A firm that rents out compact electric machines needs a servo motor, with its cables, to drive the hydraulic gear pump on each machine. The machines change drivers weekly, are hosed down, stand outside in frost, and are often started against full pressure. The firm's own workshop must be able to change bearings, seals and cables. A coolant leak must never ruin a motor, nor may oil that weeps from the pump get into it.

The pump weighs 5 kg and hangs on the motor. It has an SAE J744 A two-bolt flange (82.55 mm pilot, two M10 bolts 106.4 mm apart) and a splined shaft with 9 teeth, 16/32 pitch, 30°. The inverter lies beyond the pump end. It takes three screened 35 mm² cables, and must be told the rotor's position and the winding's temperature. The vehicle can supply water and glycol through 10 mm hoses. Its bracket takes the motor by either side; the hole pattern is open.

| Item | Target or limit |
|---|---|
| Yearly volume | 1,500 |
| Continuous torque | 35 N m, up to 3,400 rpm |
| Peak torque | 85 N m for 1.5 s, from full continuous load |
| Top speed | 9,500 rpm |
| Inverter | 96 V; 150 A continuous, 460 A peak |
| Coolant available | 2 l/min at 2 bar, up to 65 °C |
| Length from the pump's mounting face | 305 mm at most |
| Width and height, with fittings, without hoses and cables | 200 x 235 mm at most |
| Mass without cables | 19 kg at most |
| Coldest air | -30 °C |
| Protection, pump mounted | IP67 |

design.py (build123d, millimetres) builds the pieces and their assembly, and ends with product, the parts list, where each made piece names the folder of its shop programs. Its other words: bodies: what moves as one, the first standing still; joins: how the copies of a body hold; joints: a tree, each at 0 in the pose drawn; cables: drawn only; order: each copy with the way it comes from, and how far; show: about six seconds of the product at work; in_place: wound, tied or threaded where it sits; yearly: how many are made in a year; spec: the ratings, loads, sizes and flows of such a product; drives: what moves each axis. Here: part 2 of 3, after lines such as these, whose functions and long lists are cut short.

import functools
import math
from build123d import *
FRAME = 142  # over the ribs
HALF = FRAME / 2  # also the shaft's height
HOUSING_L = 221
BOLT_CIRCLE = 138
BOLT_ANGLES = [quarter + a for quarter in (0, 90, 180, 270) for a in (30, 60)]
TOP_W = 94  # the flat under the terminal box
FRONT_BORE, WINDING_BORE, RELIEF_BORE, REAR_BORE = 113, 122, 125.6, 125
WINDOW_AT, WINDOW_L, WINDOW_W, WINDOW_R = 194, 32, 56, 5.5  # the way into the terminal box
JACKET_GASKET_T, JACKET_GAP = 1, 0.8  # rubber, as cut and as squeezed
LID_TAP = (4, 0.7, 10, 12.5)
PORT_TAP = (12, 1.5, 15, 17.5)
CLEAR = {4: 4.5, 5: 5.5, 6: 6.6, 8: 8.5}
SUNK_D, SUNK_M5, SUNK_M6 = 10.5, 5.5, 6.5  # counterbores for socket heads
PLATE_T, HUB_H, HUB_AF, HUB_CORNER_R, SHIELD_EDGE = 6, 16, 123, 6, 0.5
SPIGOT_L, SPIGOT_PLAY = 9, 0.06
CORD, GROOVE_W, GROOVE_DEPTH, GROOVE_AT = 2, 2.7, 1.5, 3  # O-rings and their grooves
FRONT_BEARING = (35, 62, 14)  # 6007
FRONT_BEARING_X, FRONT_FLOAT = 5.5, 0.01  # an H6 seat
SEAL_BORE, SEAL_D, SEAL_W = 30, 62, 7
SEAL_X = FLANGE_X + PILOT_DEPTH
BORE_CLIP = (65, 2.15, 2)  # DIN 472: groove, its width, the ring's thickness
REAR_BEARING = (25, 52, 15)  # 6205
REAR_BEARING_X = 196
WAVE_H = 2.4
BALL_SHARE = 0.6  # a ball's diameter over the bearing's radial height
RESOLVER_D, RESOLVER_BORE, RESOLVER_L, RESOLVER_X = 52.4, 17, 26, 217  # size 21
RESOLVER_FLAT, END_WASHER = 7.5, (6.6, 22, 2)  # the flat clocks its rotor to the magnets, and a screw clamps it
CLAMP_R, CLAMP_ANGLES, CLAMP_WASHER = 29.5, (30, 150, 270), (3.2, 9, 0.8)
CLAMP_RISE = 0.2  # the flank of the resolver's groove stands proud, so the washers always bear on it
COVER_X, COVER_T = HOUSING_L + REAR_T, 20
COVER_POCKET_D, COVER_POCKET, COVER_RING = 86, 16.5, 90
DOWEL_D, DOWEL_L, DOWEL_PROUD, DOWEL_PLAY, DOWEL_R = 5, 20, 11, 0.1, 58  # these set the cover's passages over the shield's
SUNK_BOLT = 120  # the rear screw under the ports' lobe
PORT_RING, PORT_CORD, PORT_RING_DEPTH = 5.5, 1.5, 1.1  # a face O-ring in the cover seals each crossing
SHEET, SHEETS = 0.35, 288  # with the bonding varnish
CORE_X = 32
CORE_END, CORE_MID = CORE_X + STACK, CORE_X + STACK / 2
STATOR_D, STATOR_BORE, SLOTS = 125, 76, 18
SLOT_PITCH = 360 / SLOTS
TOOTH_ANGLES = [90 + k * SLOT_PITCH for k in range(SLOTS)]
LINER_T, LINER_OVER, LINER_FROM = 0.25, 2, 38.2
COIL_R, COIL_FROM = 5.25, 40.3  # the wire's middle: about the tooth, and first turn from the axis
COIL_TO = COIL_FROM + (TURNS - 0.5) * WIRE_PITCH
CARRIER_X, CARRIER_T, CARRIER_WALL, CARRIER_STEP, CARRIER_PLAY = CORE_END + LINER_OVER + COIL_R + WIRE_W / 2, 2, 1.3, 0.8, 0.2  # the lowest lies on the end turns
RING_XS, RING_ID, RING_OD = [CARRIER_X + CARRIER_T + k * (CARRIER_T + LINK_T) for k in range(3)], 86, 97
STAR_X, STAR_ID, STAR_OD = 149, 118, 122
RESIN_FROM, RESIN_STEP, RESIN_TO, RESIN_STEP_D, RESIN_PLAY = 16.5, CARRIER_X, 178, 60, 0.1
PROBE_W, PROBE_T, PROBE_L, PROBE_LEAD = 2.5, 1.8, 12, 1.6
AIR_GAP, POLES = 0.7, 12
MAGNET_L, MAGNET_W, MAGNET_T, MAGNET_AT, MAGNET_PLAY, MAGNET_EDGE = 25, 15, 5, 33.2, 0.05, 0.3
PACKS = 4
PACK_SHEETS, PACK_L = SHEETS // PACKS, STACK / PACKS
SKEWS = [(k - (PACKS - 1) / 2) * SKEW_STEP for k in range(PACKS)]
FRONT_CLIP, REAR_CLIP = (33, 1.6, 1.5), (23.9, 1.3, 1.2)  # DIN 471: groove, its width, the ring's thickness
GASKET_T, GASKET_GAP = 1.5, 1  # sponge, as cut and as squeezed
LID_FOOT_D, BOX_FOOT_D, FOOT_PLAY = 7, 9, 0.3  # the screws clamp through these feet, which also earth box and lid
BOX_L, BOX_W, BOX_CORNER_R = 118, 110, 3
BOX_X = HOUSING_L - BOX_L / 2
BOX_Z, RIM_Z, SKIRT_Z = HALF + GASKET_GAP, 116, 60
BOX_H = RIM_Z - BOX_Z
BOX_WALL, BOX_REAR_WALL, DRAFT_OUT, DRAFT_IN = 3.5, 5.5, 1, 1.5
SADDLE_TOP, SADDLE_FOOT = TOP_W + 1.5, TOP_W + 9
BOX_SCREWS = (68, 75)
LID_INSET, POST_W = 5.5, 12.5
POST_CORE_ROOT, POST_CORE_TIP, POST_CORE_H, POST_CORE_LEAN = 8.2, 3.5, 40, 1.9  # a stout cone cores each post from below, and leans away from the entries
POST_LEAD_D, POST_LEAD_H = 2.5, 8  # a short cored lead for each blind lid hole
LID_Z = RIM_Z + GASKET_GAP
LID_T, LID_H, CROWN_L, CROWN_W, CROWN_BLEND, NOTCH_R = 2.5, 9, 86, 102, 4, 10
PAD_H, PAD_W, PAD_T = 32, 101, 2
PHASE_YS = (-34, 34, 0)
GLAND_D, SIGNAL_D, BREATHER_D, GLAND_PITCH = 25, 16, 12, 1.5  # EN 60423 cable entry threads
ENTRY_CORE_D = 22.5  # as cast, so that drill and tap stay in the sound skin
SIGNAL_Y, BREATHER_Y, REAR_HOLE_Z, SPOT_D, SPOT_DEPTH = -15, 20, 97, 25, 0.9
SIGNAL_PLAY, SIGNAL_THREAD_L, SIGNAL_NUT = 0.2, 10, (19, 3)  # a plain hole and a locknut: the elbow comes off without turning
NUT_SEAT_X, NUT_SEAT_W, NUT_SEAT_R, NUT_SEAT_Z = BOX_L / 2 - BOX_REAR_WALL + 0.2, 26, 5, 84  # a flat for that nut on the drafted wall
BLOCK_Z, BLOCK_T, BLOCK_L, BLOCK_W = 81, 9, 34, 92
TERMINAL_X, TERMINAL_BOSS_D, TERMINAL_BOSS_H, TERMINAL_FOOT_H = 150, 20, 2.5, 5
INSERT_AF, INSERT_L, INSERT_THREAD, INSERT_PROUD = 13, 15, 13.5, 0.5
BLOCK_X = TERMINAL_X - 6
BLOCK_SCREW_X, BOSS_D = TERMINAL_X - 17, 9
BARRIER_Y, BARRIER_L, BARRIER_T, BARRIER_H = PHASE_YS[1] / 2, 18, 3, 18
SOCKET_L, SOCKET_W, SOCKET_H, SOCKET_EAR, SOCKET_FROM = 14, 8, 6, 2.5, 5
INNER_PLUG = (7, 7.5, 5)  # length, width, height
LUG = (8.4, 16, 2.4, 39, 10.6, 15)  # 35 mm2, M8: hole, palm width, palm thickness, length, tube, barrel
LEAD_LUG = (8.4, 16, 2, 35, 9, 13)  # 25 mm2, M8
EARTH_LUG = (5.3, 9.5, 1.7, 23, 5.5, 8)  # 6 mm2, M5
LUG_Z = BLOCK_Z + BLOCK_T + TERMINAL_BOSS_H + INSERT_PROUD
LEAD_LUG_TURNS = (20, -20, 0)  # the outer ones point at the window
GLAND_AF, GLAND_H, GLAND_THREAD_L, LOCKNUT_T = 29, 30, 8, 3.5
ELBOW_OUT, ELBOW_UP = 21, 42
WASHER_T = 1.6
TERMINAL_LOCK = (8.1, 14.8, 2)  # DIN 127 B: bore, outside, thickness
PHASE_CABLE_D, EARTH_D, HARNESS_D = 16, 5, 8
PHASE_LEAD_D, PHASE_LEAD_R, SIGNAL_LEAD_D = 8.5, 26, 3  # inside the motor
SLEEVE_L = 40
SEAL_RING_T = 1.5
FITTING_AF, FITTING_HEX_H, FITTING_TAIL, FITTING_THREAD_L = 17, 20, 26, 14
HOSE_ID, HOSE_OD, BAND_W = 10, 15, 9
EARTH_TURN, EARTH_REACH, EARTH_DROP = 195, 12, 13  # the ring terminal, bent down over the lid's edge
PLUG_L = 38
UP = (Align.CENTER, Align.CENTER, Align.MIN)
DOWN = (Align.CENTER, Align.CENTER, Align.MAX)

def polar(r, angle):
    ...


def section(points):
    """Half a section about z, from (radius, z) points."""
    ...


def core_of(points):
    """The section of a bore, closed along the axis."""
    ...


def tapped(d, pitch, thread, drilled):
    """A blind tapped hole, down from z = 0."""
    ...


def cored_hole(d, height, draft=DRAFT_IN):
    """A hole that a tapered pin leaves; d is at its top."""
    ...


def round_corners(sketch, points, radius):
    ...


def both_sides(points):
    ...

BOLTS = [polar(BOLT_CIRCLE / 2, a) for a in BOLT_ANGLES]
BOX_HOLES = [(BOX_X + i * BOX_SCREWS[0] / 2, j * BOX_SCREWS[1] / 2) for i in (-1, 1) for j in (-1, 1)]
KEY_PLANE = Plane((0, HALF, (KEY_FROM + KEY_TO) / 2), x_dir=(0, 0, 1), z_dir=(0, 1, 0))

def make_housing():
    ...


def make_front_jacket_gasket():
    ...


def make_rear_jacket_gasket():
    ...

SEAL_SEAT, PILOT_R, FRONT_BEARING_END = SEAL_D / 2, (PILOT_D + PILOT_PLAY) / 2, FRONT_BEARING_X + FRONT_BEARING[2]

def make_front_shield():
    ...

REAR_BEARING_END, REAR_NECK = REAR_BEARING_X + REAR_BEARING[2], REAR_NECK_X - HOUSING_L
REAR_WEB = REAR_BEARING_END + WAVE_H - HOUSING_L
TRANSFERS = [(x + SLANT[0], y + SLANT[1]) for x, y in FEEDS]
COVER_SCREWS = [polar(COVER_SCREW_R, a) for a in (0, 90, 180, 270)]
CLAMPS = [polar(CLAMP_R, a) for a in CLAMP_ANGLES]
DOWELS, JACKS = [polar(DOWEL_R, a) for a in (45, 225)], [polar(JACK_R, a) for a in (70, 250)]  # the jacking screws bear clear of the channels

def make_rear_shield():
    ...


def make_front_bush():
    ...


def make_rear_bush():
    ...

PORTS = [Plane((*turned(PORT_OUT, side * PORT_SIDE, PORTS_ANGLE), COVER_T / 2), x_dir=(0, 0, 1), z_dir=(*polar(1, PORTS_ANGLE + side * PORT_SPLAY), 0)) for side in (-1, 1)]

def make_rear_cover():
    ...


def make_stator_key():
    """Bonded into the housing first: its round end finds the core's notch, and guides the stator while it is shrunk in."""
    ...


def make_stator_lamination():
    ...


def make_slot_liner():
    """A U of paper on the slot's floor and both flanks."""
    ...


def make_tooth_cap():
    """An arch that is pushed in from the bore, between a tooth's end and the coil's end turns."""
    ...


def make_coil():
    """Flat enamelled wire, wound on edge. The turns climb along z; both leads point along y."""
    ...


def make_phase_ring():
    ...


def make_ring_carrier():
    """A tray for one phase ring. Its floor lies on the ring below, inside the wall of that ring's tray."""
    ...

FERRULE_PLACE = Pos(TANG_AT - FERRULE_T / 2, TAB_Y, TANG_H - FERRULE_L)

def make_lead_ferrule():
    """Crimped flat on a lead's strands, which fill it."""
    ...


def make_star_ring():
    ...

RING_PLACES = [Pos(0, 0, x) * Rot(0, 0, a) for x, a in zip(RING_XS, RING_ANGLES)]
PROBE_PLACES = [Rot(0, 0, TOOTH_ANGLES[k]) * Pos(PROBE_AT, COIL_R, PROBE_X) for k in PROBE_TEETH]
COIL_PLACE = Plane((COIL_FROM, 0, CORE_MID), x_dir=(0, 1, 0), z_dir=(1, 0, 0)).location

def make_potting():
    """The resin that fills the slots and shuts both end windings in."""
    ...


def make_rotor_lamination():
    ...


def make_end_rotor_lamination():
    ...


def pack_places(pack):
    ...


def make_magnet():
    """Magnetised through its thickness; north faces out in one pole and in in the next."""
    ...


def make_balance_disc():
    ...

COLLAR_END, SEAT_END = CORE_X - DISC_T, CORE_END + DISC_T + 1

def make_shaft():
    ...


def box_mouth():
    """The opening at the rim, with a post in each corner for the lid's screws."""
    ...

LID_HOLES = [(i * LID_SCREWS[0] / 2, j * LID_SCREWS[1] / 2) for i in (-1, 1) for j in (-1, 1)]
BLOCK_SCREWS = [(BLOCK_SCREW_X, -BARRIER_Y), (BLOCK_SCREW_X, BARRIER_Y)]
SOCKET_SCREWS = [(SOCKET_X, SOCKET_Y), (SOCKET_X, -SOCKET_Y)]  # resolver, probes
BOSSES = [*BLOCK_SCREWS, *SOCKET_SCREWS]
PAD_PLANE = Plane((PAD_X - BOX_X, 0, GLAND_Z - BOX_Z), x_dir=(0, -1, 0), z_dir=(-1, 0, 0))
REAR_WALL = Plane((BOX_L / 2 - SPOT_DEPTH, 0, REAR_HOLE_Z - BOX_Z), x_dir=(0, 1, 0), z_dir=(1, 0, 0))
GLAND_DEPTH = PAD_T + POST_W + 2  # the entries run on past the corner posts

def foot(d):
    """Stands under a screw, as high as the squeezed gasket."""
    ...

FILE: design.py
def post_core(side):
    with BuildPart() as pin:
        with BuildSketch():
            Circle(POST_CORE_ROOT / 2)
        with BuildSketch(Plane.XY.offset(POST_CORE_H)), Locations((0, side * POST_CORE_LEAN)):
            Circle(POST_CORE_TIP / 2)
        loft()
    return pin.part


def post_lead():
    with BuildPart() as pin:
        Cone(POST_LEAD_D / 2, POST_LEAD_D / 2 + 0.3, POST_LEAD_H, align=DOWN)
    return pin.part


def entry_cores(stock):
    with BuildPart() as pins:
        with Locations(PAD_PLANE.offset(stock)), Locations(*[(y, 0) for y in PHASE_YS]):
            Cone(ENTRY_CORE_D / 2 - 0.5, ENTRY_CORE_D / 2, GLAND_DEPTH + stock, align=DOWN)
    return pins.part


def box_casting(stock=0.0):
    """The shell, about the middle of its seat; stock lies on the rim and the pad."""
    grow = 2 * stock * math.tan(math.radians(DRAFT_OUT))
    with BuildPart() as box:
        with BuildSketch(Plane.XY.offset(BOX_H + stock)):
            RectangleRounded(BOX_L + grow, BOX_W + grow, BOX_CORNER_R + grow / 2)
        extrude(amount=SKIRT_Z - RIM_Z - stock, taper=DRAFT_OUT)
        with BuildSketch(Plane.YZ) as saddle:  # straddles the housing
            Polygon((-SADDLE_FOOT / 2, SKIRT_Z - BOX_Z), (SADDLE_FOOT / 2, SKIRT_Z - BOX_Z), (SADDLE_TOP / 2, 0), (-SADDLE_TOP / 2, 0), align=None)
            round_corners(saddle, both_sides([(SADDLE_TOP / 2, 0)]), 1)
        extrude(amount=BOX_L, both=True, mode=Mode.SUBTRACT)
        with BuildSketch(PAD_PLANE.offset(stock)):
            RectangleRounded(PAD_W, PAD_H, 6)
        extrude(amount=-PAD_T - stock - 2, taper=-3)
        room = extrude(Pos(0, 0, BOX_H + stock) * box_mouth(), BOX_H + stock - BOX_WALL, dir=(0, 0, -1), taper=DRAFT_IN, mode=Mode.PRIVATE)
        add(room.fillet(1.2, room.edges().group_by(Axis.Z)[0]), mode=Mode.SUBTRACT)
        with Locations(*[(x - BOX_X, y, BOX_WALL) for x, y in BOSSES]):
            Cone(BOSS_D / 2 + 0.3, BOSS_D / 2, BLOCK_Z - BOX_Z - BOX_WALL, align=UP)
        fillet(box.edges(Select.LAST).filter_by(GeomType.CIRCLE).group_by(Axis.Z)[0], 1)
        with GridLocations(*BOX_SCREWS, 2, 2):
            add(foot(BOX_FOOT_D))
        for side in (-1, 1):
            with Locations((0, side * (BOX_W - POST_W) / 2, SKIRT_Z - BOX_Z)), GridLocations(BOX_L - POST_W, 0, 2, 1):
                add(post_core(side), mode=Mode.SUBTRACT)
        with Locations(*[(x, y, BOX_H + stock) for x, y in LID_HOLES]):
            add(post_lead(), mode=Mode.SUBTRACT)
        add(entry_cores(stock), mode=Mode.SUBTRACT)
    return box.part


def make_terminal_box():
    with BuildPart() as box:
        add(box_casting())
        with BuildSketch():
            with Locations((WINDOW_AT - BOX_X, 0)):
                RectangleRounded(WINDOW_L, WINDOW_W, WINDOW_R)
            with GridLocations(*BOX_SCREWS, 2, 2):
                Circle(CLEAR[5] / 2)
            with Locations(*[(x - BOX_X, y) for x, y in BOSSES]):
                Circle(4 / 2)  # M4, through
        extrude(amount=BLOCK_Z - BOX_Z, both=True, mode=Mode.SUBTRACT)
        with Locations(*[(x, y, BOX_H) for x, y in LID_HOLES]):
            add(tapped(*LID_TAP), mode=Mode.SUBTRACT)
        with Locations(PAD_PLANE), Locations(*[(y, 0) for y in PHASE_YS]):
            Cylinder(GLAND_D / 2, GLAND_DEPTH, align=DOWN, mode=Mode.SUBTRACT)
        with BuildSketch(Plane.XY.offset(BOX_H)), Locations((NUT_SEAT_X - NUT_SEAT_R, SIGNAL_Y)):
            SlotCenterToCenter(NUT_SEAT_W, 2 * NUT_SEAT_R, rotation=90)
        extrude(amount=NUT_SEAT_Z - RIM_Z, mode=Mode.SUBTRACT)
        for y, d in ((SIGNAL_Y, SIGNAL_D + SIGNAL_PLAY), (BREATHER_Y, BREATHER_D)):
            with Locations(REAR_WALL), Locations((y, 0)):
                Cylinder(SPOT_D / 2, SPOT_DEPTH, align=UP, mode=Mode.SUBTRACT)
                Cylinder(d / 2, 2 * BOX_REAR_WALL, align=DOWN, mode=Mode.SUBTRACT)
    return box.part


def make_lid():
    land = BOX_REAR_WALL + 0.5
    with BuildPart() as notch:
        Cone(NOTCH_R, NOTCH_R + 1.5, LID_H - LID_T, align=UP)
        fillet(notch.edges().sort_by(Axis.Z)[0], 0.8)
    with BuildPart() as crown:
        with BuildSketch(Plane.XY.offset(LID_T)):
            RectangleRounded(BOX_L - 1, BOX_W - 1, BOX_CORNER_R)
        with BuildSketch(Plane.XY.offset(LID_H)):
            RectangleRounded(CROWN_L, CROWN_W, BOX_CORNER_R)
        loft()
        with Locations(*[(x, y, LID_T) for x, y in LID_HOLES]):
            add(notch.part, mode=Mode.SUBTRACT)
        fillet([edge for edge in crown.edges().group_by(Axis.Z)[-1] if edge.length > CROWN_L / 2], CROWN_BLEND)
    with BuildPart() as hollow:
        with BuildSketch():
            RectangleRounded(BOX_L - 2 * land, BOX_W - 2 * BOX_WALL - 1, BOX_CORNER_R)
        with BuildSketch(Plane.XY.offset(LID_H - LID_T)):
            RectangleRounded(CROWN_L - 3, CROWN_W - 5, BOX_CORNER_R)
        loft()
        with Locations(*LID_HOLES):
            Cone(NOTCH_R + LID_T - 0.5, NOTCH_R + LID_T + 1, LID_H - LID_T, align=UP, mode=Mode.SUBTRACT)
        fillet([edge for edge in hollow.edges().group_by(Axis.Z)[-1].filter_by(GeomType.LINE) if edge.length > CROWN_L / 2], 1)
    with BuildPart() as lid:
        with BuildSketch():
            RectangleRounded(BOX_L, BOX_W, BOX_CORNER_R)
        extrude(amount=LID_T, taper=3)
        add(crown.part)
        add(hollow.part, mode=Mode.SUBTRACT)
        with Locations(*LID_HOLES):
            add(foot(LID_FOOT_D))
        with Locations(*[(x, y, -GASKET_GAP) for x, y in LID_HOLES]):
            add(cored_hole(CLEAR[4], LID_T + GASKET_GAP), mode=Mode.SUBTRACT)
    return lid.part


def make_lid_gasket():
    """Self-adhesive on the lid's side; it passes inside the lid's feet and screws."""
    free = LID_FOOT_D / 2 + FOOT_PLAY
    with BuildPart() as gasket:
        with BuildSketch():
            Rectangle(BOX_L, BOX_W)
            add(box_mouth(), mode=Mode.SUBTRACT)
            with GridLocations(BOX_L, BOX_W, 2, 2):
                RectangleRounded(2 * (LID_INSET + free), 2 * (LID_INSET + free), free, mode=Mode.SUBTRACT)
        extrude(amount=GASKET_T)
    return gasket.part


def make_box_gasket():
    with BuildPart() as gasket:
        with BuildSketch():
            RectangleRounded(BOX_L - 4, TOP_W, BOX_CORNER_R)
            with Locations((WINDOW_AT - BOX_X, 0)):
                RectangleRounded(WINDOW_L, WINDOW_W, WINDOW_R, mode=Mode.SUBTRACT)
            with GridLocations(*BOX_SCREWS, 2, 2):
                Circle(BOX_FOOT_D / 2 + FOOT_PLAY, mode=Mode.SUBTRACT)
        extrude(amount=GASKET_T)
    return gasket.part


TERMINALS = [(TERMINAL_X - BLOCK_X, y) for y in PHASE_YS]


def make_terminal_block():
    """Moulded round three threaded inserts, with a barrier between the phases."""
    with BuildPart() as block:
        with BuildSketch():
            RectangleRounded(BLOCK_L, BLOCK_W, 5)
        extrude(amount=BLOCK_T, taper=1.5)
        with Locations(*TERMINALS):
            Cone(TERMINAL_BOSS_D / 2 - 0.3, TERMINAL_BOSS_D / 2, TERMINAL_FOOT_H, align=DOWN)
            with Locations((0, 0, BLOCK_T)):
                Cone(TERMINAL_BOSS_D / 2, TERMINAL_BOSS_D / 2 - 0.2, TERMINAL_BOSS_H, align=UP)
        with BuildSketch(Plane.XY.offset(BLOCK_T)):
            with Locations(*[(TERMINAL_X - BLOCK_X, y) for y in (-BARRIER_Y, BARRIER_Y)]):
                RectangleRounded(BARRIER_L, BARRIER_T, 1.2)
        extrude(amount=BARRIER_H, taper=1.5)
        with Locations(*[(x - BLOCK_X, y, 0) for x, y in BLOCK_SCREWS]):
            add(cored_hole(CLEAR[4], BLOCK_T), mode=Mode.SUBTRACT)
        with Locations(*[(x, y, LUG_Z - BLOCK_Z) for x, y in TERMINALS]):
            add(insert_body(), mode=Mode.SUBTRACT)
    return block.part


# ================================================================ bought parts
def hexagon(af, height):
    edge = min(0.07 * af, 0.4 * height)
    with BuildPart() as nut:
        with BuildSketch():
            RegularPolygon(af / 2, 6, major_radius=False)
        extrude(amount=height)
        revolve(core_of([(0.48 * af, 0), (0.6 * af, edge), (0.6 * af, height - edge), (0.48 * af, height)]), Axis.Z, mode=Mode.INTERSECT)
    return nut.part


def shank(d, length):
    return core_of([(d / 2, 0), (d / 2, 0.1 * d - length), (0.4 * d, -length)])


def ring(inner, outer, height):
    with BuildPart() as washer:
        Cylinder(outer / 2, height, align=UP)
        Hole(inner / 2)
    return washer.part


def socket_screw(d, length):
    """ISO 4762."""
    head, key = {3: (5.5, 2.5), 4: (7, 3), 5: (8.5, 4), 6: (10, 5)}[d]
    with BuildPart() as screw:
        Cylinder(head / 2, d, align=UP)
        chamfer(screw.edges().sort_by(Axis.Z)[-1], 0.1 * d)
        revolve(shank(d, length), Axis.Z)
        with BuildSketch(Plane.XY.offset(d)):
            RegularPolygon(key / 2, 6, major_radius=False)
        extrude(amount=-0.55 * d, mode=Mode.SUBTRACT)
    return screw.part


def make_flange_bolt():
    """DIN 6921, M6 x 20."""
    with BuildPart() as bolt:
        add(hexagon(10, 6.6))
        revolve(core_of([(7.1, 0), (7.1, 1.1), (5, 2)]), Axis.Z)
        revolve(shank(6, 20), Axis.Z)
    return bolt.part


def make_terminal_bolt():
    """ISO 4017, M8 x 20."""
    with BuildPart() as bolt:
        add(hexagon(13, 5.3))
        revolve(shank(8, 20), Axis.Z)
    return bolt.part


def make_end_screw():
    """ISO 7380, M6 x 12."""
    with BuildPart() as screw:
        with BuildSketch(Plane.XZ):
            with BuildLine():
                Polyline((2.2, 3.3), (0, 3.3), (0, 0), (5.25, 0), (5.25, 0.5))
                RadiusArc((5.25, 0.5), (2.2, 3.3), -5.5)
            make_face()
        revolve(axis=Axis.Z)
        revolve(shank(6, 12), Axis.Z)
        with BuildSketch(Plane.XY.offset(3.3)):
            RegularPolygon(2, 6, major_radius=False)
        extrude(amount=-2.1, mode=Mode.SUBTRACT)
    return screw.part


def make_dowel():
    """ISO 2338."""
    with BuildPart() as dowel:
        Cylinder(DOWEL_D / 2, DOWEL_L, align=UP)
        chamfer(dowel.edges().filter_by(GeomType.CIRCLE), 0.5)
    return dowel.part


def insert_body():
    """A hexagon to mould in; its groove keeps it from pulling out."""
    with BuildPart() as body:
        with BuildSketch():
            RegularPolygon(INSERT_AF / 2, 6, major_radius=False)
        extrude(amount=-INSERT_L)
        with Locations((0, 0, -2 * INSERT_L / 3)):
            add(ring(INSERT_AF - 2, 2 * INSERT_AF, INSERT_L / 5), mode=Mode.SUBTRACT)
    return body.part


def make_terminal_insert():
    with BuildPart() as insert:
        add(insert_body())
        Cylinder(8 / 2, INSERT_THREAD, align=DOWN, mode=Mode.SUBTRACT)  # M8, blind
    return insert.part


def hexagon_nut(d, af, height):
    with BuildPart() as nut:
        add(hexagon(af, height))
        Hole(d / 2)
    return nut.part


def lock_washer(inner, outer, height):
    """Pressed flat, with its slanting split."""
    with BuildPart() as washer:
        add(ring(inner, outer, height))
        with Locations(Location((outer / 2, 0, height / 2), (30, 0, 0))):
            Box(outer / 2, 0.4, 4 * height, mode=Mode.SUBTRACT)
    return washer.part


def o_ring(bore, cord):
    with BuildPart() as seal:
        Torus((bore + cord) / 2, cord / 2)
    return seal.part


def inner_ring(size, land):
    """With the raceway that the balls run in."""
    bore, outside, width = size
    with BuildPart() as race:
        add(ring(bore, land, width))
        chamfer(race.edges().filter_by(GeomType.CIRCLE).group_by(SortBy.RADIUS)[0], 0.6)
        with Locations((0, 0, width / 2)):
            Torus((bore + outside) / 4, (outside - bore) / 4 * BALL_SHARE + 0.02, mode=Mode.SUBTRACT)
    return race.part


def outer_ring(size, land):
    """With the ring of balls and both seals, which lie a little below its faces."""
    bore, outside, width = size
    r, lip, rim = outside / 2, land / 2 + 0.2, 0.43 * outside
    with BuildPart() as race:
        revolve(section([(lip, 0.5), (rim, 0.5), (rim, 0), (r - 0.6, 0), (r, 0.6), (r, width - 0.6), (r - 0.6, width), (rim, width), (rim, width - 0.5), (lip, width - 0.5)]), Axis.Z)
        with Locations((0, 0, width / 2)):
            Torus((bore + outside) / 4, (outside - bore) / 4 * BALL_SHARE)
    return race.part


def shaft_circlip(size, band, lug):
    """DIN 471, sprung into its groove."""
    r, gap = size[0] / 2, 4
    with BuildPart() as clip:
        with BuildSketch():
            with Locations((0, 0.2 * band)):
                Circle(r + 0.8 * band)
            Rectangle(gap + 9, r + lug, align=(Align.CENTER, Align.MAX))
            Circle(r + lug, mode=Mode.INTERSECT)
            Circle(r, mode=Mode.SUBTRACT)
            Rectangle(gap, 2 * r, align=(Align.CENTER, Align.MAX), mode=Mode.SUBTRACT)
            with Locations(*both_sides([(gap / 2 + 2.2, 0.4 - r - lug / 2)])):
                Circle(1, mode=Mode.SUBTRACT)
        extrude(amount=size[2])
    return clip.part


def make_bore_circlip():
    """DIN 472, sprung into its groove."""
    r, band, lug, gap = BORE_CLIP[0] / 2, 5.5, 7.3, 8
    with BuildPart() as clip:
        with BuildSketch():
            Circle(r)
            with Locations((0, -0.2 * band)):
                Circle(r - 0.8 * band, mode=Mode.SUBTRACT)
            with Locations((0, lug - r - 1)):
                Rectangle(gap + 12, lug, align=(Align.CENTER, Align.MAX))
            Circle(r, mode=Mode.INTERSECT)
            Rectangle(gap, r, align=(Align.CENTER, Align.MAX), mode=Mode.SUBTRACT)
            with Locations(*both_sides([(gap / 2 + 3, lug / 2 + 0.3 - r)])):
                Circle(1.25, mode=Mode.SUBTRACT)
        extrude(amount=BORE_CLIP[2])
    return clip.part


def make_wave_washer():
    outer, inner, sheet = 51.6, 43.5, 0.6
    wave = (WAVE_H - sheet) / 2
    rims = [Edge.make_spline([(*polar(d / 2, a), wave + polar(wave, 3 * a)[0]) for a in range(0, 360, 10)], periodic=True) for d in (inner, outer)]
    with BuildPart() as washer:
        extrude(Face.make_surface_from_curves(*rims), sheet, dir=(0, 0, 1))
    return washer.part


def make_lip_seal():
    """A rubber-covered case with a PTFE lip that needs no oil. The lip points at the pump, so that oil and water press it shut."""
    r, rim = SEAL_BORE / 2, SEAL_SEAT
    with BuildPart() as seal:
        revolve(section([(r + 3, 0), (rim - 0.6, 0), (rim, 0.7), (rim, SEAL_W - 0.7), (rim - 0.6, SEAL_W), (r + 3, SEAL_W), (r + 3, 5.5), (r + 1, 4.9), (r, 3.2), (r, 1),
                         (r + 0.8, 1), (r + 0.8, 3), (r + 1.5, 4.2), (r + 3, 4.7)]), Axis.Z)
    return seal.part


RESOLVER_GAP_D = 33


def make_resolver_stator():
    r, groove, bore = (RESOLVER_D - SPIGOT_PLAY) / 2, COVER_X + CLAMP_RISE - RESOLVER_X, RESOLVER_GAP_D / 2
    with BuildPart() as stator:
        revolve(section([(bore + 2, 0), (r - 0.5, 0), (r, 0.5), (r, groove), (r - 2, groove), (r - 2, groove + 2), (r, groove + 2), (r, RESOLVER_L), (bore + 2, RESOLVER_L),
                         (bore + 2, 21), (bore, 21), (bore, 15), (bore + 2, 15), (bore + 2, 10), (bore, 10), (bore, 1), (bore + 2, 1)]), Axis.Z)
    return stator.part


def make_resolver_rotor():
    """The rotary transformer, then the wound poles; the rear half of its bore has a flat."""
    r, bore = RESOLVER_GAP_D / 2 - 0.3, RESOLVER_BORE / 2
    with BuildPart() as rotor:
        revolve(section([(bore, 0.5), (bore + 0.5, 0), (bore + 3, 0), (bore + 3, 1), (r, 1), (r, 3), (r - 1, 3), (r - 1, 8), (r, 8), (r, 10), (r - 2, 10), (r - 2, 15), (r, 15), (r, 21), (r - 2, 21),
                         (r - 2, 24), (bore + 3, 24), (bore + 3, RESOLVER_L), (bore, RESOLVER_L)]), Axis.Z)
        with Locations((RESOLVER_FLAT, 0, RESOLVER_L / 2)):
            Box(bore + 1 - RESOLVER_FLAT, bore, RESOLVER_L / 2, align=(Align.MIN, Align.CENTER, Align.MIN))
    return rotor.part


def make_probe():
    with BuildPart() as probe:
        Box(PROBE_T, PROBE_W, PROBE_L, align=UP)
    return probe.part


def plug_nose(play):
    """Along x from the socket's mouth; a bevelled corner is its key."""
    width, height = SOCKET_W - 2 - play, SOCKET_H - 2 - play
    with BuildPart() as nose:
        with BuildSketch(Plane.YZ) as outline:
            Rectangle(width, height)
            chamfer(outline.vertices().group_by(Axis.X)[-1].sort_by(Axis.Y)[-1], 1)
        extrude(amount=SOCKET_L / 2 - play)
    return nose.part


SOCKET_MOUTH = Pos(-SOCKET_FROM - SOCKET_L, 0, SOCKET_H / 2)


def make_signal_socket():
    """About its screw. The harness enters from above and the plug from the front; end on, it passes the elbow's hole and nut."""
    with BuildPart() as socket:
        with BuildSketch():
            Circle(SOCKET_W / 2)
            Rectangle(SOCKET_FROM, SOCKET_W, align=(Align.MAX, Align.CENTER))
            Circle(CLEAR[4] / 2, mode=Mode.SUBTRACT)
        extrude(amount=SOCKET_EAR)
        with Locations(SOCKET_MOUTH):
            Box(SOCKET_L, SOCKET_W, SOCKET_H, align=(Align.MIN, Align.CENTER, Align.CENTER))
            add(plug_nose(0), mode=Mode.SUBTRACT)
    return socket.part


def make_signal_plug():
    """Its nose stands in the socket, and its latch lies on top."""
    length, _, height = INNER_PLUG
    with BuildPart() as plug:
        Box(*INNER_PLUG, align=(Align.MAX, Align.CENTER, Align.CENTER))
        add(plug_nose(0.2))
        with Locations((-length / 2, 0, height / 2)):
            Box(2, 3, 1.4, align=(Align.MIN, Align.CENTER, Align.MIN))
            with Locations((0, 0, 0.6)):
                Box(length, 3, 0.8, align=(Align.MIN, Align.CENTER, Align.MIN))
    return plug.part


def dome_nut(af, height):
    """A gland's cap: a band with flats, under a rounded shoulder."""
    with BuildPart() as nut:
        Cylinder(0.47 * af, height, align=UP)
        fillet(nut.edges().sort_by(Axis.Z)[-1], 0.1 * af)
        with Locations((0, 0, 0.15 * height)):
            add(hexagon(af, 0.45 * height))
    return nut.part


def make_power_gland():
    with BuildPart() as gland:
        revolve(shank(GLAND_D, GLAND_THREAD_L), Axis.Z)
        add(hexagon(GLAND_AF, 6))
        Cylinder(GLAND_D / 2, GLAND_H / 2, align=UP)
        with Locations((0, 0, 0.4 * GLAND_H)):
            add(dome_nut(GLAND_AF - 2, 0.6 * GLAND_H))
        Hole(PHASE_CABLE_D / 2 + 0.1, 2 * GLAND_H)
    return gland.part


def make_signal_gland():
    """An elbow: its thread points to -z, the cable leaves along y."""
    upright = Plane((0, 0, ELBOW_OUT), x_dir=(1, 0, 0), z_dir=(0, 1, 0))
    with BuildPart() as gland:
        revolve(shank(SIGNAL_D, SIGNAL_THREAD_L), Axis.Z)
        add(hexagon(20, 5))
        Cylinder(9, ELBOW_OUT, align=UP)
        with Locations(upright):
            Sphere(9.5)
            Cylinder(8.8, ELBOW_UP - 10, align=UP)
            with Locations((0, 0, 14)):
                add(hexagon(21, 5))
            with Locations((0, 0, 22)):
                add(hexagon(21, 5))
            with Locations((0, 0, ELBOW_UP - 13)):
                add(dome_nut(20, 13))
            Cylinder(HARNESS_D / 2 + 0.1, ELBOW_UP, align=UP, mode=Mode.SUBTRACT)
        with Locations((0, 0, ELBOW_OUT + 5)):
            Cylinder(5, 2 * ELBOW_OUT, align=DOWN, mode=Mode.SUBTRACT)
    return gland.part


def make_breather():
    with BuildPart() as vent:
        revolve(shank(BREATHER_D, 6), Axis.Z)
        add(hexagon(17, 4))
        Cylinder(8, 8, align=UP)
        fillet(vent.edges().sort_by(Axis.Z)[-1], 1.5)
        with Locations((0, 0, 3)):
            Cylinder(3, 9, align=DOWN, mode=Mode.SUBTRACT)
    return vent.part


def lug(hole, palm, thick, length, tube, barrel):
    """A tube lug: the stud along z, the wire along x."""
    end = length - palm / 2
    with BuildPart() as terminal:
        with BuildSketch():
            Circle(palm / 2)
            Rectangle(palm / 2 + 0.1, palm, align=(Align.MIN, Align.CENTER))
            Circle(hole / 2, mode=Mode.SUBTRACT)
        extrude(amount=thick)
        with BuildSketch(Plane.YZ.offset(palm / 2 + 0.1)), Locations((0, thick / 2)):
            RectangleRounded(palm, thick, 0.2 * thick)
        with BuildSketch(Plane.YZ.offset(end - barrel)), Locations((0, tube / 2)):
            RectangleRounded(tube, tube, tube / 2 - 0.02)
        loft()
        with BuildSketch(Plane.YZ.offset(end - barrel)), Locations((0, tube / 2)):
            Circle(tube / 2)
            Circle(tube / 2 - thick / 2, mode=Mode.SUBTRACT)
        extrude(amount=barrel)
    return terminal.part


def make_earth_terminal():
    """An insulated ring terminal, its neck bent down."""
    with BuildPart() as terminal:
        with BuildSketch():
            Circle(4.3)
            Rectangle(EARTH_REACH, 4.5, align=(Align.MIN, Align.CENTER))
            Circle(2.15, mode=Mode.SUBTRACT)
        extrude(amount=1)
        with Locations((EARTH_REACH, 0, 1)):
            Cylinder(3.5, EARTH_DROP + 1, align=DOWN)
        fillet(terminal.edges().filter_by(GeomType.CIRCLE).group_by(Axis.Z)[0], 0.5)
        with Locations((EARTH_REACH, 0, -EARTH_DROP)):
            Cylinder(EARTH_D / 2 + 0.1, EARTH_DROP / 2, align=UP, mode=Mode.SUBTRACT)
    return terminal.part

def barbs(start):
    """A tail for the hose, as (radius, z) points."""
    return [(HOSE_ID / 2, start), *[(HOSE_ID / 2 + proud, start + z) for z in (6, 11, 16, 21) for proud in (0, 0.5)], (HOSE_ID / 2 - 0.3, start + FITTING_TAIL)]


def make_hose_fitting():
    with BuildPart() as fitting:
        revolve(shank(PORT_TAP[0], FITTING_THREAD_L), Axis.Z)
        add(hexagon(FITTING_AF, FITTING_HEX_H))
        revolve(core_of(barbs(FITTING_HEX_H)), Axis.Z)
        Hole(3.5, 3 * FITTING_TAIL)
    return fitting.part


def make_hose_coupling():
    """A plastic quick coupling: the barbs point along z."""
    with BuildPart() as coupling:
        revolve(core_of([(6, -62), (6, -58), (5, -58), (5, -55), (6, -55), (6, -38), (11, -36), (11, -30), (10, -30), (10, -2), (8, 0)]), Axis.Z)
        revolve(core_of(barbs(0)), Axis.Z)
        with Locations((9, 0, -33)):
            Box(10, 12, 5)  # the thumb latch
        Hole(3.5, 3 * FITTING_TAIL)
    return coupling.part


def make_hose_clamp():
    """A worm drive clamp; its screw lies along the band."""
    r = HOSE_OD / 2
    with BuildPart() as clamp:
        Cylinder(r + 0.7, BAND_W)
        with Locations((r + 3.5, 0, 0)):
            Box(7, 12, BAND_W - 1)
        with Locations(Plane((r + 4, 6, 0), z_dir=(0, 1, 0))):
            add(hexagon(7, 6))
        Hole(r)
    return clamp.part


def along_shaft(x, angle=0):
    """The place of a round piece: its z on the shaft's axis, its y up, then turned."""
    return Pos(x, 0, HALF) * Plane.YZ.location * Rot(0, 0, angle)


FITTING_PLACES = [along_shaft(COVER_X) * port.location * Pos(0, 0, SEAL_RING_T) for port in PORTS]
HOSE_STARTS = [Plane(place * Pos(0, 0, FITTING_HEX_H)) for place in FITTING_PLACES]
COUPLING = Plane((406, -113, 125), z_dir=(-38, 25, 58))
HOSE_WAYS = [[(254, -67, 213), (281, -76, 229), (316, -83, 229), (352, -88, 205), (378, -95, 170)], [(244, -130, 155), (246, -176, 153), (250, -224, 138), (254, -259, 110), (252, -277, 75), (242, -278, 48)]]


def hose(start, way, end=None):
    """Straight where it sits on a tail, and hanging freely between."""
    first = start.origin + start.z_dir * FITTING_TAIL
    with BuildPart() as tube:
        with BuildLine() as path:
            Line(start.origin, first)
            if end:
                last = end.origin + end.z_dir * FITTING_TAIL
                Spline(first, *way, last, tangents=(start.z_dir, -end.z_dir))
                Line(last, end.origin)
            else:
                Spline(first, *way, tangents=(start.z_dir, Vector(way[-1]) - Vector(way[-2])))
        with BuildSketch(start):
            Circle(HOSE_OD / 2)
            Circle(HOSE_ID / 2, mode=Mode.SUBTRACT)
        sweep(path=path.line)
    return tube.part


def make_inlet_hose():
    return hose(HOSE_STARTS[0], HOSE_WAYS[0], COUPLING)


def make_outlet_hose():
    return hose(HOSE_STARTS[1], HOSE_WAYS[1])


def make_plug():
    """A sealed two-way plug: the wires enter at z = 0, the latch lies on top."""
    with BuildPart() as plug:
        with BuildSketch():
            RectangleRounded(13, 13, 2.5)
        extrude(amount=PLUG_L - 3)
        with BuildSketch(Plane.YZ):
            Polygon((6, 3), (12, 4), (12, 12), (10.5, 13), (10.5, 28), (6, 30), (6, 27), (9, 26), (9, 10), (6, 9), align=None)
        extrude(amount=3, both=True)
    return plug.part


def make_plug_wedge():
    with BuildPart() as wedge:
        with BuildSketch(Plane.XY.offset(PLUG_L - 3)):
            RectangleRounded(10, 10, 2)
            with GridLocations(4.5, 0, 2, 1):
                Circle(0.8, mode=Mode.SUBTRACT)
        extrude(amount=3)
    return wedge.part


def receptacle(width, height, length, ways):
    """A sealed receptacle with its pins in an open shroud."""
    with BuildPart() as body:
        with BuildSketch():
            RectangleRounded(width - 3, height - 3, 2.5)
        extrude(amount=length / 2)
        with BuildSketch(Plane.XY.offset(0.4 * length)):
            RectangleRounded(width, height, 3)
        extrude(amount=0.6 * length)
        with BuildSketch(Plane.XY.offset(length)):
            RectangleRounded(width - 3, height - 3, 2)
        extrude(amount=-0.4 * length, mode=Mode.SUBTRACT)
        with Locations((0, 0, 0.6 * length)), GridLocations(4.2, 4.2, *ways):
            Cylinder(0.5, 7, align=UP)
        with Locations((0, height / 2, 0.75 * length)):
            Box(5, 3, 6)  # the catch for the plug's latch
    return body.part


def cable_tie(bundle):
    with BuildPart() as tie:
        Cylinder(bundle / 2 + 1.3, 4.8)
        with Locations((bundle / 2 + 2.8, 0, 0)):
            Box(5.6, 8, 7.9)
        Hole(bundle / 2)
    return tie.part


def level(x, y, angle, z=(GLAND_AF + 1) / 2):
    """A frame over the floor whose z points along a cable, toward its free end."""
    return Plane((x, y, z), x_dir=(*polar(1, angle + 90), 0), z_dir=(*polar(1, angle), 0))


def ahead(plane, distance):
    return tuple(plane.origin + plane.z_dir * distance)


def aimed(start, end):
    return Plane(start, x_dir=Vector(0, 0, 1).cross(Vector(end) - Vector(start)), z_dir=Vector(end) - Vector(start))


def onto_cable(size):
    """Turns a lug so that its barrel's mouth lies at the origin, about z."""
    _, palm, _, length, tube, _ = size
    return Plane((tube / 2, 0, length - palm / 2), x_dir=(0, 0, -1), z_dir=(-1, 0, 0)).location


def cable(d, finish, *points):
    """A cable through these points, each with the way that it runs there."""
    p = [Vector(v) for v in points]
    legs = [(b - a).normalized() for a, b in zip(p, p[1:])]
    ways = [legs[0], legs[0], *[(a + b).normalized() for a, b in zip(legs[1:-2], legs[2:-1])], legs[-1], legs[-1]]
    return {"d": d, "finish": finish, "through": [["frame", [round(c, 2) for c in v], [round(c, 3) for c in w]] for v, w in zip(p, ways)]}


def at(x, r, angle):
    y, z = polar(r, angle)
    return x, y, HALF + z


PHASE_ENDS = [level(302, -251, 30), level(320, -205, 30), level(280, -188, 35)]  # the tips of the far glands
PHASE_STRIPS = (135, GLAND_H + GLAND_THREAD_L, GLAND_H + GLAND_THREAD_L)  # from there to each lug's barrel
PHASE_WAYS = [
    [(-13, -34, 162), (-76, -54, 140), (-110, -107, 105), (-113, -172, 69), (-87, -244, 36), (-29, -300, 19), (87, -329, 9), (163, -316, 9), (235, -287, 10)],
    [(10, 38, 163), (-57, 31, 136), (-113, -2, 92), (-142, -59, 53), (-142, -136, 24), (-115, -213, 11), (-66, -269, 8), (21, -299, 8), (153, -286, 8), (251, -246, 12)],
    [(-8, 3, 159), (-81, -10, 127), (-126, -53, 85), (-130, -121, 48), (-101, -196, 21), (-46, -251, 9), (39, -282, 8), (105, -276, 8), (192, -245, 8)]]
LUG_END = LUG[3] - LUG[1] / 2
EARTH_PLACE = Pos(BOX_X + LID_HOLES[0][0], LID_HOLES[0][1], HALF + LID_Z + LID_T) * Rot(0, 0, EARTH_TURN)
EARTH_TOP = (EARTH_PLACE * Pos(EARTH_REACH, 0, -EARTH_DROP)).position
EARTH_WAY = [(66, -50, 175), (30, -42, 179), (1, -28, 177), (-19, -21, 167), (-44, -32, 142), (-61, -53, 129), (-79, -94, 130), (-112, -121, 123), (-128, -123, 101), (-114, -92, 46), (-102, -82, 16)]
EARTH_END = level(-110, -79, 165, EARTH_LUG[4] / 2)
ELBOW_PLACE = Pos(BOX_X, 0, HALF + BOX_Z) * REAR_WALL.location * Pos(SIGNAL_Y, 0, 0)
ELBOW_TOP = (ELBOW_PLACE * Pos(0, ELBOW_UP, ELBOW_OUT)).position
HARNESS_WAY = [  # four turns
    (268, -14, 228), (303, -16, 220), (348, -52, 198), (386, -84, 151), (407, -98, 86), (398, -87, 27), (358, -47, 15), (321, -12, 27), (294, 12, 83), (290, 12, 167), (303, -6, 208),
    (346, -38, 193), (386, -72, 149), (412, -91, 86), (405, -86, 19), (357, -52, 6), (315, -18, 20), (280, 13, 83), (275, 14, 172), (305, 3, 210),
    (342, -28, 216), (391, -70, 205), (429, -102, 161), (445, -113, 93), (431, -99, 43), (406, -80, 27), (366, -39, 28), (328, -4, 65), (283, 39, 115), (266, 52, 173), (282, 31, 203), (304, 1, 219),
    (356, -39, 203), (408, -81, 152), (432, -97, 80), (412, -78, 20), (368, -40, 5), (321, 4, 27), (284, 31, 99), (281, 24, 183), (294, -2, 220)]
HARNESS_END = aimed((298, -16, 229), (303, -37, 246))
MARKER_L = 26
BREAKOUT = ahead(HARNESS_END, MARKER_L)
PLUG_PLACES = [aimed((315, -66, 249), (340, -94, 244)), aimed((293, -63, 252), (259, -81, 239))]
RESOLVER_PLUG, SCREEN_PLUG = aimed((290, -89, 246), (268, -121, 215)), aimed((282, -100, 212), (253, -101, 196))
TIE_PLACES = [aimed((302, -4, 215), (312, -14, 219)), aimed((405, -83, 23), (395, -75, 15))]
HOSE_TIE = aimed((386, -100, 156), (396, -107, 140))
PTC_WAYS = [[(304, -45, 275), (303, -44, 298), (313, -54, 314), (325, -65, 317), (338, -76, 314)], [(302, -48, 278), (301, -48, 289), (308, -55, 304), (327, -71, 310), (340, -83, 314)]]
ELBOW_MOUTH = (ELBOW_PLACE * Pos(0, 0, -SIGNAL_THREAD_L)).position
SOCKET_PLACES = [Pos(x, y, HALF + BLOCK_Z) for x, y in SOCKET_SCREWS]
LEAD_LUG_PLACES = [Pos(TERMINAL_X, y, HALF + LUG_Z + LUG[2]) * Rot(0, 0, turn) for y, turn in zip(PHASE_YS, LEAD_LUG_TURNS)]
CLAMP_HEEL = CLAMP_R + CLAMP_WASHER[1] / 2  # each washer rests here on the shield, and on the resolver across its screw
CLAMP_SLOPE = CLAMP_RISE / (CLAMP_HEEL - (RESOLVER_D - SPIGOT_PLAY) / 2)


def phase_lead(root, lug_place):
    """Out of the resin, round and up through the window, and forward into its lug."""
    start = (along_shaft(0) * root).position
    _, palm, _, length, tube, _ = LEAD_LUG
    mouth = lug_place * Pos(length - palm / 2, 0, tube / 2)
    upper = [(mouth * Pos(1 + out, 0, down - PHASE_LEAD_R)).position for out, down in (polar(PHASE_LEAD_R, a) for a in (0, 45, 90))]
    foot = Vector(RESIN_TO + 0.5, start.Y, start.Z)
    lower = [foot + Vector(out, (upper[0].Y - foot.Y) * (1 - up / PHASE_LEAD_R), PHASE_LEAD_R - up) for out, up in (polar(PHASE_LEAD_R, a) for a in (90, 45, 0))]
    return cable(PHASE_LEAD_D, "white rubber", start, *lower, *upper, mouth.position)


def over_axis(*points):
    return [(x, y, HALF + z) for x, y, z in points]


def into_plug(socket, aside=0):
    """The last points of a lead: out of the window it turns about, into the back of its plug."""
    back = (socket * SOCKET_MOUTH * Pos(-INNER_PLUG[0], aside, 0)).position
    side = math.copysign(1, back.Y)
    return [back + Vector(x, side * y, z) for x, y, z in ((3, -22, -6), (-8, -19, -1), (-11, -9, 0), (-1, 0, 0), (1, 0, 0))]


def into_socket(socket, *way):
    """A branch of the harness: from the elbow, over the phase leads and down into its socket."""
    top = (socket * Pos(-SOCKET_FROM - 3, 0, SOCKET_H)).position
    return cable(SIGNAL_LEAD_D, "black plastic", ELBOW_MOUTH + Vector(20, 0, 0), ELBOW_MOUTH, *over_axis(*way), top + Vector(0, 0, 4), top - Vector(0, 0, 1))


if __name__ == "__main__":
    stator_sheet, magnet, coil, liner, cap = make_stator_lamination(), make_magnet(), make_coil(), make_slot_liner(), make_tooth_cap()
    rotor_sheet, end_sheet, disc, phase_ring, carrier = make_rotor_lamination(), make_end_rotor_lamination(), make_balance_disc(), make_phase_ring(), make_ring_carrier()
    ferrule, probe = make_lead_ferrule(), make_probe()
    bolt, rear_screw, cover_screw, box_screw, dowel = make_flange_bolt(), socket_screw(6, 25), socket_screw(5, 25), socket_screw(5, 16), make_dowel()
    lid_screw, block_screw, clamp_screw, clamp_washer = socket_screw(4, 12), socket_screw(4, 16), socket_screw(3, 8), ring(*CLAMP_WASHER)
    insert, terminal_bolt, washer, terminal_lock = make_terminal_insert(), make_terminal_bolt(), ring(8.4, 16, WASHER_T), lock_washer(*TERMINAL_LOCK)
    gland, locknut, phase_lug, lead_lug = make_power_gland(), hexagon_nut(GLAND_D, GLAND_AF + 1, LOCKNUT_T), lug(*LUG), lug(*LEAD_LUG)
    port_ring, seal_ring, fitting, hose_clamp = o_ring(PORT_RING, PORT_CORD), ring(12.2, 16, SEAL_RING_T), make_hose_fitting(), make_hose_clamp()
    sleeve, plug, wedge, tie = ring(PHASE_CABLE_D, PHASE_CABLE_D + 2, SLEEVE_L), make_plug(), make_plug_wedge(), cable_tie(22)
    signal_socket, signal_plug, ear_screw = make_signal_socket(), make_signal_plug(), socket_screw(4, 10)
    motor, box_place = along_shaft(0), Pos(BOX_X, 0, HALF + BOX_Z)
    squeeze, groove_mid, jacket_squeeze = (GASKET_T - GASKET_GAP) / 2, GROOVE_AT + GROOVE_W / 2, (JACKET_GASKET_T - JACKET_GAP) / 2
    cap_r, resolver_end, lugs_top = (COIL_FROM + COIL_TO) / 2, RESOLVER_X + RESOLVER_L, HALF + LUG_Z + LUG[2] + LEAD_LUG[2]

    assembly = Compound(children=[
        motor * make_housing(),  # Housing-1
        motor * make_front_shield(),  # Front shield-1
        along_shaft(HOUSING_L) * make_rear_shield(),  # Rear shield-1
        along_shaft(COVER_X) * make_rear_cover(),  # Rear cover-1
        along_shaft(FRONT_BEARING_X) * make_front_bush(),  # Front bush-1
        along_shaft(HOUSING_L + REAR_WEB) * Rot(180, 0, 0) * make_rear_bush(),  # Rear bush-1
        *[along_shaft(COVER_X + DOWEL_PROUD - DOWEL_L) * Pos(x, y, 0) * dowel for x, y in DOWELS],  # Dowel
        *[motor * Pos(x, y, -PLATE_T) * Rot(180, 0, 0) * bolt for x, y in BOLTS],  # Front bolt
        *[along_shaft(COVER_X, a) * Pos(BOLT_CIRCLE / 2, 0, 0) * rear_screw for a in BOLT_ANGLES if a != SUNK_BOLT],  # Rear screw
        along_shaft(COVER_X - SUNK_M6, SUNK_BOLT) * Pos(BOLT_CIRCLE / 2, 0, 0) * socket_screw(6, 20),  # Sunk screw-1
        *[along_shaft(COVER_X + COVER_T - SUNK_M5) * Pos(x, y, 0) * cover_screw for x, y in COVER_SCREWS],  # Cover screw
        along_shaft(groove_mid) * o_ring(FRONT_BORE - 2 * GROOVE_DEPTH, CORD),  # Front O-ring-1
        along_shaft(HOUSING_L - groove_mid) * o_ring(REAR_BORE - 2 * GROOVE_DEPTH, CORD),  # Rear O-ring-1
        along_shaft(COVER_X + GROOVE_DEPTH / 2) * o_ring(COVER_RING, CORD),  # Cover O-ring-1
        along_shaft(-jacket_squeeze) * make_front_jacket_gasket(),  # Front jacket gasket-1
        along_shaft(HOUSING_L - JACKET_GAP - jacket_squeeze) * make_rear_jacket_gasket(),  # Rear jacket gasket-1
        *[along_shaft(COVER_X + PORT_RING_DEPTH / 2) * Pos(x, y, 0) * port_ring for x, y in TRANSFERS],  # Port O-ring
        *[along_shaft(CORE_X + k * SHEET) * stator_sheet for k in range(SHEETS)],  # Stator lamination
        *[along_shaft(CORE_X - LINER_OVER, a + SLOT_PITCH / 2) * liner for a in TOOTH_ANGLES],  # Slot liner
        *[along_shaft(x, a) * Pos(cap_r, 0, 0) * Rot(flip, 0, 0) * cap for x, flip in ((CORE_X, 180), (CORE_END, 0)) for a in TOOTH_ANGLES],  # Tooth cap
        *[along_shaft(0, a) * COIL_PLACE * coil for a in TOOTH_ANGLES],  # Coil
        along_shaft(STAR_X, TOOTH_ANGLES[0]) * make_star_ring(),  # Star ring-1
        *[motor * place * phase_ring for place in RING_PLACES],  # Phase ring
        *[along_shaft(x - CARRIER_T) * carrier for x in RING_XS],  # Ring carrier
        *[motor * place * FERRULE_PLACE * ferrule for place in RING_PLACES],  # Lead ferrule
        *[motor * place * probe for place in PROBE_PLACES[:2]],  # PT1000 probe
        motor * PROBE_PLACES[2] * probe,  # PTC probe-1
        motor * make_potting(),  # Potting-1
        motor * KEY_PLANE.location * make_stator_key(),  # Stator key-1
        motor * make_shaft(),  # Shaft-1
        *[motor * place * rotor_sheet for pack in (1, 2) for place in pack_places(pack)],  # Rotor lamination
        *[motor * place * end_sheet for pack in (0, 3) for place in pack_places(pack)],  # End rotor lamination
        *[along_shaft(CORE_X + (k + 0.5) * PACK_L, skew + pole * 360 / POLES) * Pos(MAGNET_AT, 0, -MAGNET_L / 2) * magnet for k, skew in enumerate(SKEWS) for pole in range(POLES)],  # Magnet
        *[along_shaft(x) * disc for x in (COLLAR_END, CORE_END)],  # Balance disc
        along_shaft(FRONT_BEARING_X) * inner_ring(FRONT_BEARING, 44.5),  # Front bearing inner ring-1
        along_shaft(FRONT_BEARING_X) * outer_ring(FRONT_BEARING, 44.5),  # Front bearing outer ring-1
        along_shaft(REAR_BEARING_X) * inner_ring(REAR_BEARING, 33.6),  # Rear bearing inner ring-1
        along_shaft(REAR_BEARING_X) * outer_ring(REAR_BEARING, 33.6),  # Rear bearing outer ring-1
        along_shaft(FRONT_BEARING_END) * make_bore_circlip(),  # Bore circlip-1
        along_shaft(FRONT_BEARING_X - FRONT_CLIP[2]) * shaft_circlip(FRONT_CLIP, 3.9, 5.6),  # Front circlip-1
        along_shaft(REAR_BEARING_END) * shaft_circlip(REAR_CLIP, 3, 4.4),  # Rear circlip-1
        along_shaft(REAR_BEARING_END) * make_wave_washer(),  # Wave washer-1
        along_shaft(SEAL_X) * make_lip_seal(),  # Lip seal-1
        along_shaft(RESOLVER_X) * make_resolver_stator(),  # Resolver stator-1
        along_shaft(RESOLVER_X) * make_resolver_rotor(),  # Resolver rotor-1
        along_shaft(resolver_end) * ring(*END_WASHER),  # End washer-1
        along_shaft(resolver_end + END_WASHER[2]) * make_end_screw(),  # End screw-1
        *[along_shaft(COVER_X, a) * Pos(CLAMP_HEEL, 0, 0) * Rot(0, math.degrees(CLAMP_SLOPE), 0) * Pos(CLAMP_R - CLAMP_HEEL, 0, 0) * clamp_washer for a in CLAMP_ANGLES],  # Clamp washer
        *[along_shaft(COVER_X + CLAMP_WASHER[2] + 0.9 * CLAMP_RISE) * Pos(x, y, 0) * clamp_screw for x, y in CLAMPS],  # Clamp screw
        Pos(BOX_X, 0, FRAME - squeeze) * make_box_gasket(),  # Box gasket-1
        box_place * make_terminal_box(),  # Terminal box-1
        *[Pos(x, y, HALF + BOX_Z + BOX_WALL) * box_screw for x, y in BOX_HOLES],  # Box screw
        Pos(BLOCK_X, 0, HALF + BLOCK_Z) * make_terminal_block(),  # Terminal block-1
        *[Pos(TERMINAL_X, y, HALF + LUG_Z) * insert for y in PHASE_YS],  # Terminal insert
        *[Pos(x, y, HALF + BLOCK_Z + BLOCK_T) * block_screw for x, y in BLOCK_SCREWS],  # Block screw
        *[place * signal_socket for place in SOCKET_PLACES],  # Signal socket
        *[place * Pos(0, 0, SOCKET_EAR) * ear_screw for place in SOCKET_PLACES],  # Socket screw
        *[place * SOCKET_MOUTH * signal_plug for place in SOCKET_PLACES],  # Signal plug
        *[Pos(TERMINAL_X, y, HALF + LUG_Z) * Rot(0, 0, 180) * phase_lug for y in PHASE_YS],  # Phase lug
        *[place * lead_lug for place in LEAD_LUG_PLACES],  # Lead lug
        *[Pos(TERMINAL_X, y, lugs_top) * washer for y in PHASE_YS],  # Terminal washer
        *[Pos(TERMINAL_X, y, lugs_top + WASHER_T) * terminal_lock for y in PHASE_YS],  # Terminal lock washer
        *[Pos(TERMINAL_X, y, lugs_top + WASHER_T + TERMINAL_LOCK[2]) * terminal_bolt for y in PHASE_YS],  # Terminal bolt
        *[box_place * PAD_PLANE.location * Pos(-y, 0, 0) * gland for y in PHASE_YS],  # Power gland
        ELBOW_PLACE * make_signal_gland(),  # Signal gland-1
        Pos(BOX_X + NUT_SEAT_X, SIGNAL_Y, HALF + REAR_HOLE_Z) * Rot(0, -90, 0) * hexagon_nut(SIGNAL_D, *SIGNAL_NUT),  # Signal locknut-1
        box_place * REAR_WALL.location * Pos(BREATHER_Y, 0, 0) * make_breather(),  # Breather-1
        Pos(BOX_X, 0, HALF + LID_Z - GASKET_T) * make_lid_gasket(),  # Lid gasket-1
        Pos(BOX_X, 0, HALF + LID_Z) * make_lid(),  # Lid-1
        EARTH_PLACE * make_earth_terminal(),  # Earth terminal-1
        *[Pos(BOX_X + x, y, HALF + LID_Z + LID_T + (k == 0)) * lid_screw for k, (x, y) in enumerate(LID_HOLES)],  # Lid screw
        *[place * Pos(0, 0, -SEAL_RING_T) * seal_ring for place in FITTING_PLACES],  # Sealing ring
        *[place * fitting for place in FITTING_PLACES],  # Hose fitting
        make_inlet_hose(),  # Inlet hose-1
        make_outlet_hose(),  # Outlet hose-1
        COUPLING.location * make_hose_coupling(),  # Hose coupling-1
        *[start.location * Pos(0, 0, 7) * Rot(0, 0, turn) * hose_clamp for start, turn in zip([*HOSE_STARTS, COUPLING], (320, 290, 350))],  # Hose clamp
        *[end.location * Pos(0, 0, GLAND_H) * Rot(180, 0, 0) * gland for end in PHASE_ENDS],  # Power gland
        *[end.location * Pos(0, 0, GLAND_H + 2) * locknut for end in PHASE_ENDS],  # Gland locknut
        *[end.location * Pos(0, 0, strip) * onto_cable(LUG) * phase_lug for end, strip in zip(PHASE_ENDS, PHASE_STRIPS)],  # Phase lug
        *[end.location * Pos(0, 0, start - SLEEVE_L) * sleeve for end, start in zip(PHASE_ENDS, (PHASE_STRIPS[0], -1))],  # Shrink sleeve
        EARTH_END.location * Rot(0, 0, -90) * onto_cable(EARTH_LUG) * lug(*EARTH_LUG),  # Earth lug-1
        HARNESS_END.location * ring(HARNESS_D, HARNESS_D + 2, MARKER_L),  # Harness sleeve-1
        *[place.location * tie for place in TIE_PLACES],  # Cable tie
        HOSE_TIE.location * cable_tie(HOSE_OD),  # Hose tie-1
        *[place.location * plug for place in PLUG_PLACES],  # Probe plug
        *[place.location * wedge for place in PLUG_PLACES],  # Plug wedge
        RESOLVER_PLUG.location * receptacle(20, 17, 48, (3, 2)),  # Resolver receptacle-1
        SCREEN_PLUG.location * receptacle(13, 11, 34, (2, 1)),  # Screen receptacle-1
    ])


def copies(name, count, first=1):
    return [f"{name}-{k}" for k in range(first, first + count)]


def put(names, way, travel):
    return {"put": [names] if isinstance(names, str) else names, "from": list(way), "travel": travel}


def made(folder, material, finish, **more):
    return {"folder": folder, "material": material, "finish": finish, **more}


def bought(name, material, finish, grams, **more):
    return {"bought": name, "material": material, "finish": finish, "grams": grams, **more}


def male(d, pitch, length):
    return [{"male": True, "d": d, "pitch": pitch, "from": [0, 0, 0], "to": [0, 0, -length]}]


def female(d, pitch, to):
    return [{"male": False, "d": d, "pitch": pitch, "from": [0, 0, 0], "to": [0, 0, to]}]


def radial(angle, length=1):
    return [0, *polar(length, angle)]


FRONT, REAR, ABOVE, BELOW = (-1, 0, 0), (1, 0, 0), (0, 0, 1), (0, 0, -1)
STATOR_SHEETS = copies("Stator lamination", SHEETS)
ROTOR_PACKS = [copies(name, PACK_SHEETS, 1 + k * PACK_SHEETS) for name, k in (("End rotor lamination", 0), ("Rotor lamination", 0), ("Rotor lamination", 1), ("End rotor lamination", 1))]
ROTOR_SHEETS = [sheet for pack in ROTOR_PACKS for sheet in pack]
MAGNETS, COILS, TOOTH_CAPS = copies("Magnet", POLES * PACKS), copies("Coil", SLOTS), copies("Tooth cap", 2 * SLOTS)
PROBES = ["PT1000 probe-1", "PT1000 probe-2", "PTC probe-1"]
FRONT_BEARING_RINGS, REAR_BEARING_RINGS = ([f"{end} bearing {race} ring-1" for race in ("inner", "outer")] for end in ("Front", "Rear"))
PORT_WAYS = [list(start.z_dir) for start in HOSE_STARTS]
FRONT_BEARING_NAME = "hybrid ball bearing 6007-2RZ C3, 35 x 62 x 14, ceramic balls, non-contact seals"
REAR_BEARING_NAME = "hybrid ball bearing 6205-2RZ C3, 25 x 52 x 15, ceramic balls, non-contact seals"
RESOLVER_NAME = "brushless resolver, size 21, one speed, 7 V 10 kHz"
CONNECTOR_NAME = "keyed 6-way plug and socket, 2 mm pitch, latching, 3 A"
PLUG_NAME = "sealed plug DTM06-2S with wedgelock, 7.5 A"

product = {
    "name": "Liquid-cooled permanent magnet servo motor, 142 mm frame",
    "yearly": 1500,
    "pieces": {
        "Housing": made("housing", "aluminium 6063-T6", "aluminium"),
        "Front shield": made("front_shield", "aluminium 6061-T6", "aluminium"),
        "Rear shield": made("rear_shield", "aluminium 6061-T6", "aluminium"),
        "Rear cover": made("rear_cover", "aluminium 6061-T6", "aluminium"),
        "Front bush": made("front_bush", "steel C45", "steel"),
        "Rear bush": made("rear_bush", "steel C45", "steel"),
        "Front jacket gasket": made("front_jacket_gasket", "rubber EPDM", "grey rubber"),  # peroxide cured, 60 Shore A
        "Rear jacket gasket": made("rear_jacket_gasket", "rubber EPDM", "grey rubber"),
        "Terminal box": made("terminal_box", "aluminium A380", "#7d8084 cast aluminium"),
        "Lid": made("lid", "aluminium A380", "#8d9398 cast aluminium"),
        "Box gasket": made("box_gasket", "foam", "black rubber"),  # closed-cell silicone sponge, 200 C
        "Lid gasket": made("lid_gasket", "foam", "black rubber"),  # closed-cell silicone sponge, 200 C
        "Stator lamination": made("stator_lamination", "electrical steel M270-35A", "steel"),
        "Rotor lamination": made("rotor_lamination", "electrical steel M270-35A", "steel"),
        "End rotor lamination": made("end_rotor_lamination", "electrical steel M270-35A", "steel"),
        "Stator key": made("stator_key", "steel C45", "steel"),
        "Slot liner": made("slot_liner", "card", "#eee6c8 plastic"),  # aramid paper
        "Tooth cap": made("tooth_cap", "PPS-GF40", "#b99a63 plastic"),
        "Coil": made("coil", "copper", "copper"),  # enamelled wire of class 200, stripped at both leads
        "Star ring": made("star_ring", "copper", "copper"),
        "Phase ring": made("phase_ring", "copper", "copper"),
        "Ring carrier": made("ring_carrier", "PPS-GF40", "#b99a63 plastic"),
        "Shaft": made("shaft", "alloy steel 42CrMo4", "blackened steel"),
        "Balance disc": made("balance_disc", "stainless steel 303", "stainless steel"),
        "Terminal block": made("terminal_block", "bakelite", "black plastic"),  # glass-filled phenolic
        "Potting": bought("heat-conducting epoxy potting resin, class H, 180 C", "epoxy resin", "#1f6b35 plastic", 795),
        "Magnet": bought("NdFeB block magnet 25 x 15 x 5, N48EH, 200 C, bonded from two insulated slices", "neodymium", "nickel", 14.1),
        "PT1000 probe": bought("winding temperature sensor PT1000, flat, 1.8 x 2.5 x 12", "ceramic", "white plastic", 0.3),
        "PTC probe": bought("winding thermistor PTC 160 C, flat, 1.8 x 2.5 x 12", "ceramic", "white plastic", 0.3),
        "Front bearing inner ring": bought(FRONT_BEARING_NAME, "steel", "steel", 55),
        "Front bearing outer ring": bought(FRONT_BEARING_NAME, "steel", "steel", 90),
        "Rear bearing inner ring": bought(REAR_BEARING_NAME, "steel", "steel", 40),
        "Rear bearing outer ring": bought(REAR_BEARING_NAME, "steel", "steel", 80),
        "Bore circlip": bought("bore circlip DIN 472 62 x 2, groove 65 x 2.15", "spring steel", "blackened steel", 12, flexible=True),
        "Front circlip": bought("shaft circlip DIN 471 35 x 1.5, groove 33 x 1.6", "spring steel", "blackened steel", 4, flexible=True),
        "Rear circlip": bought("shaft circlip DIN 471 25 x 1.2, groove 23.9 x 1.3", "spring steel", "blackened steel", 2, flexible=True),
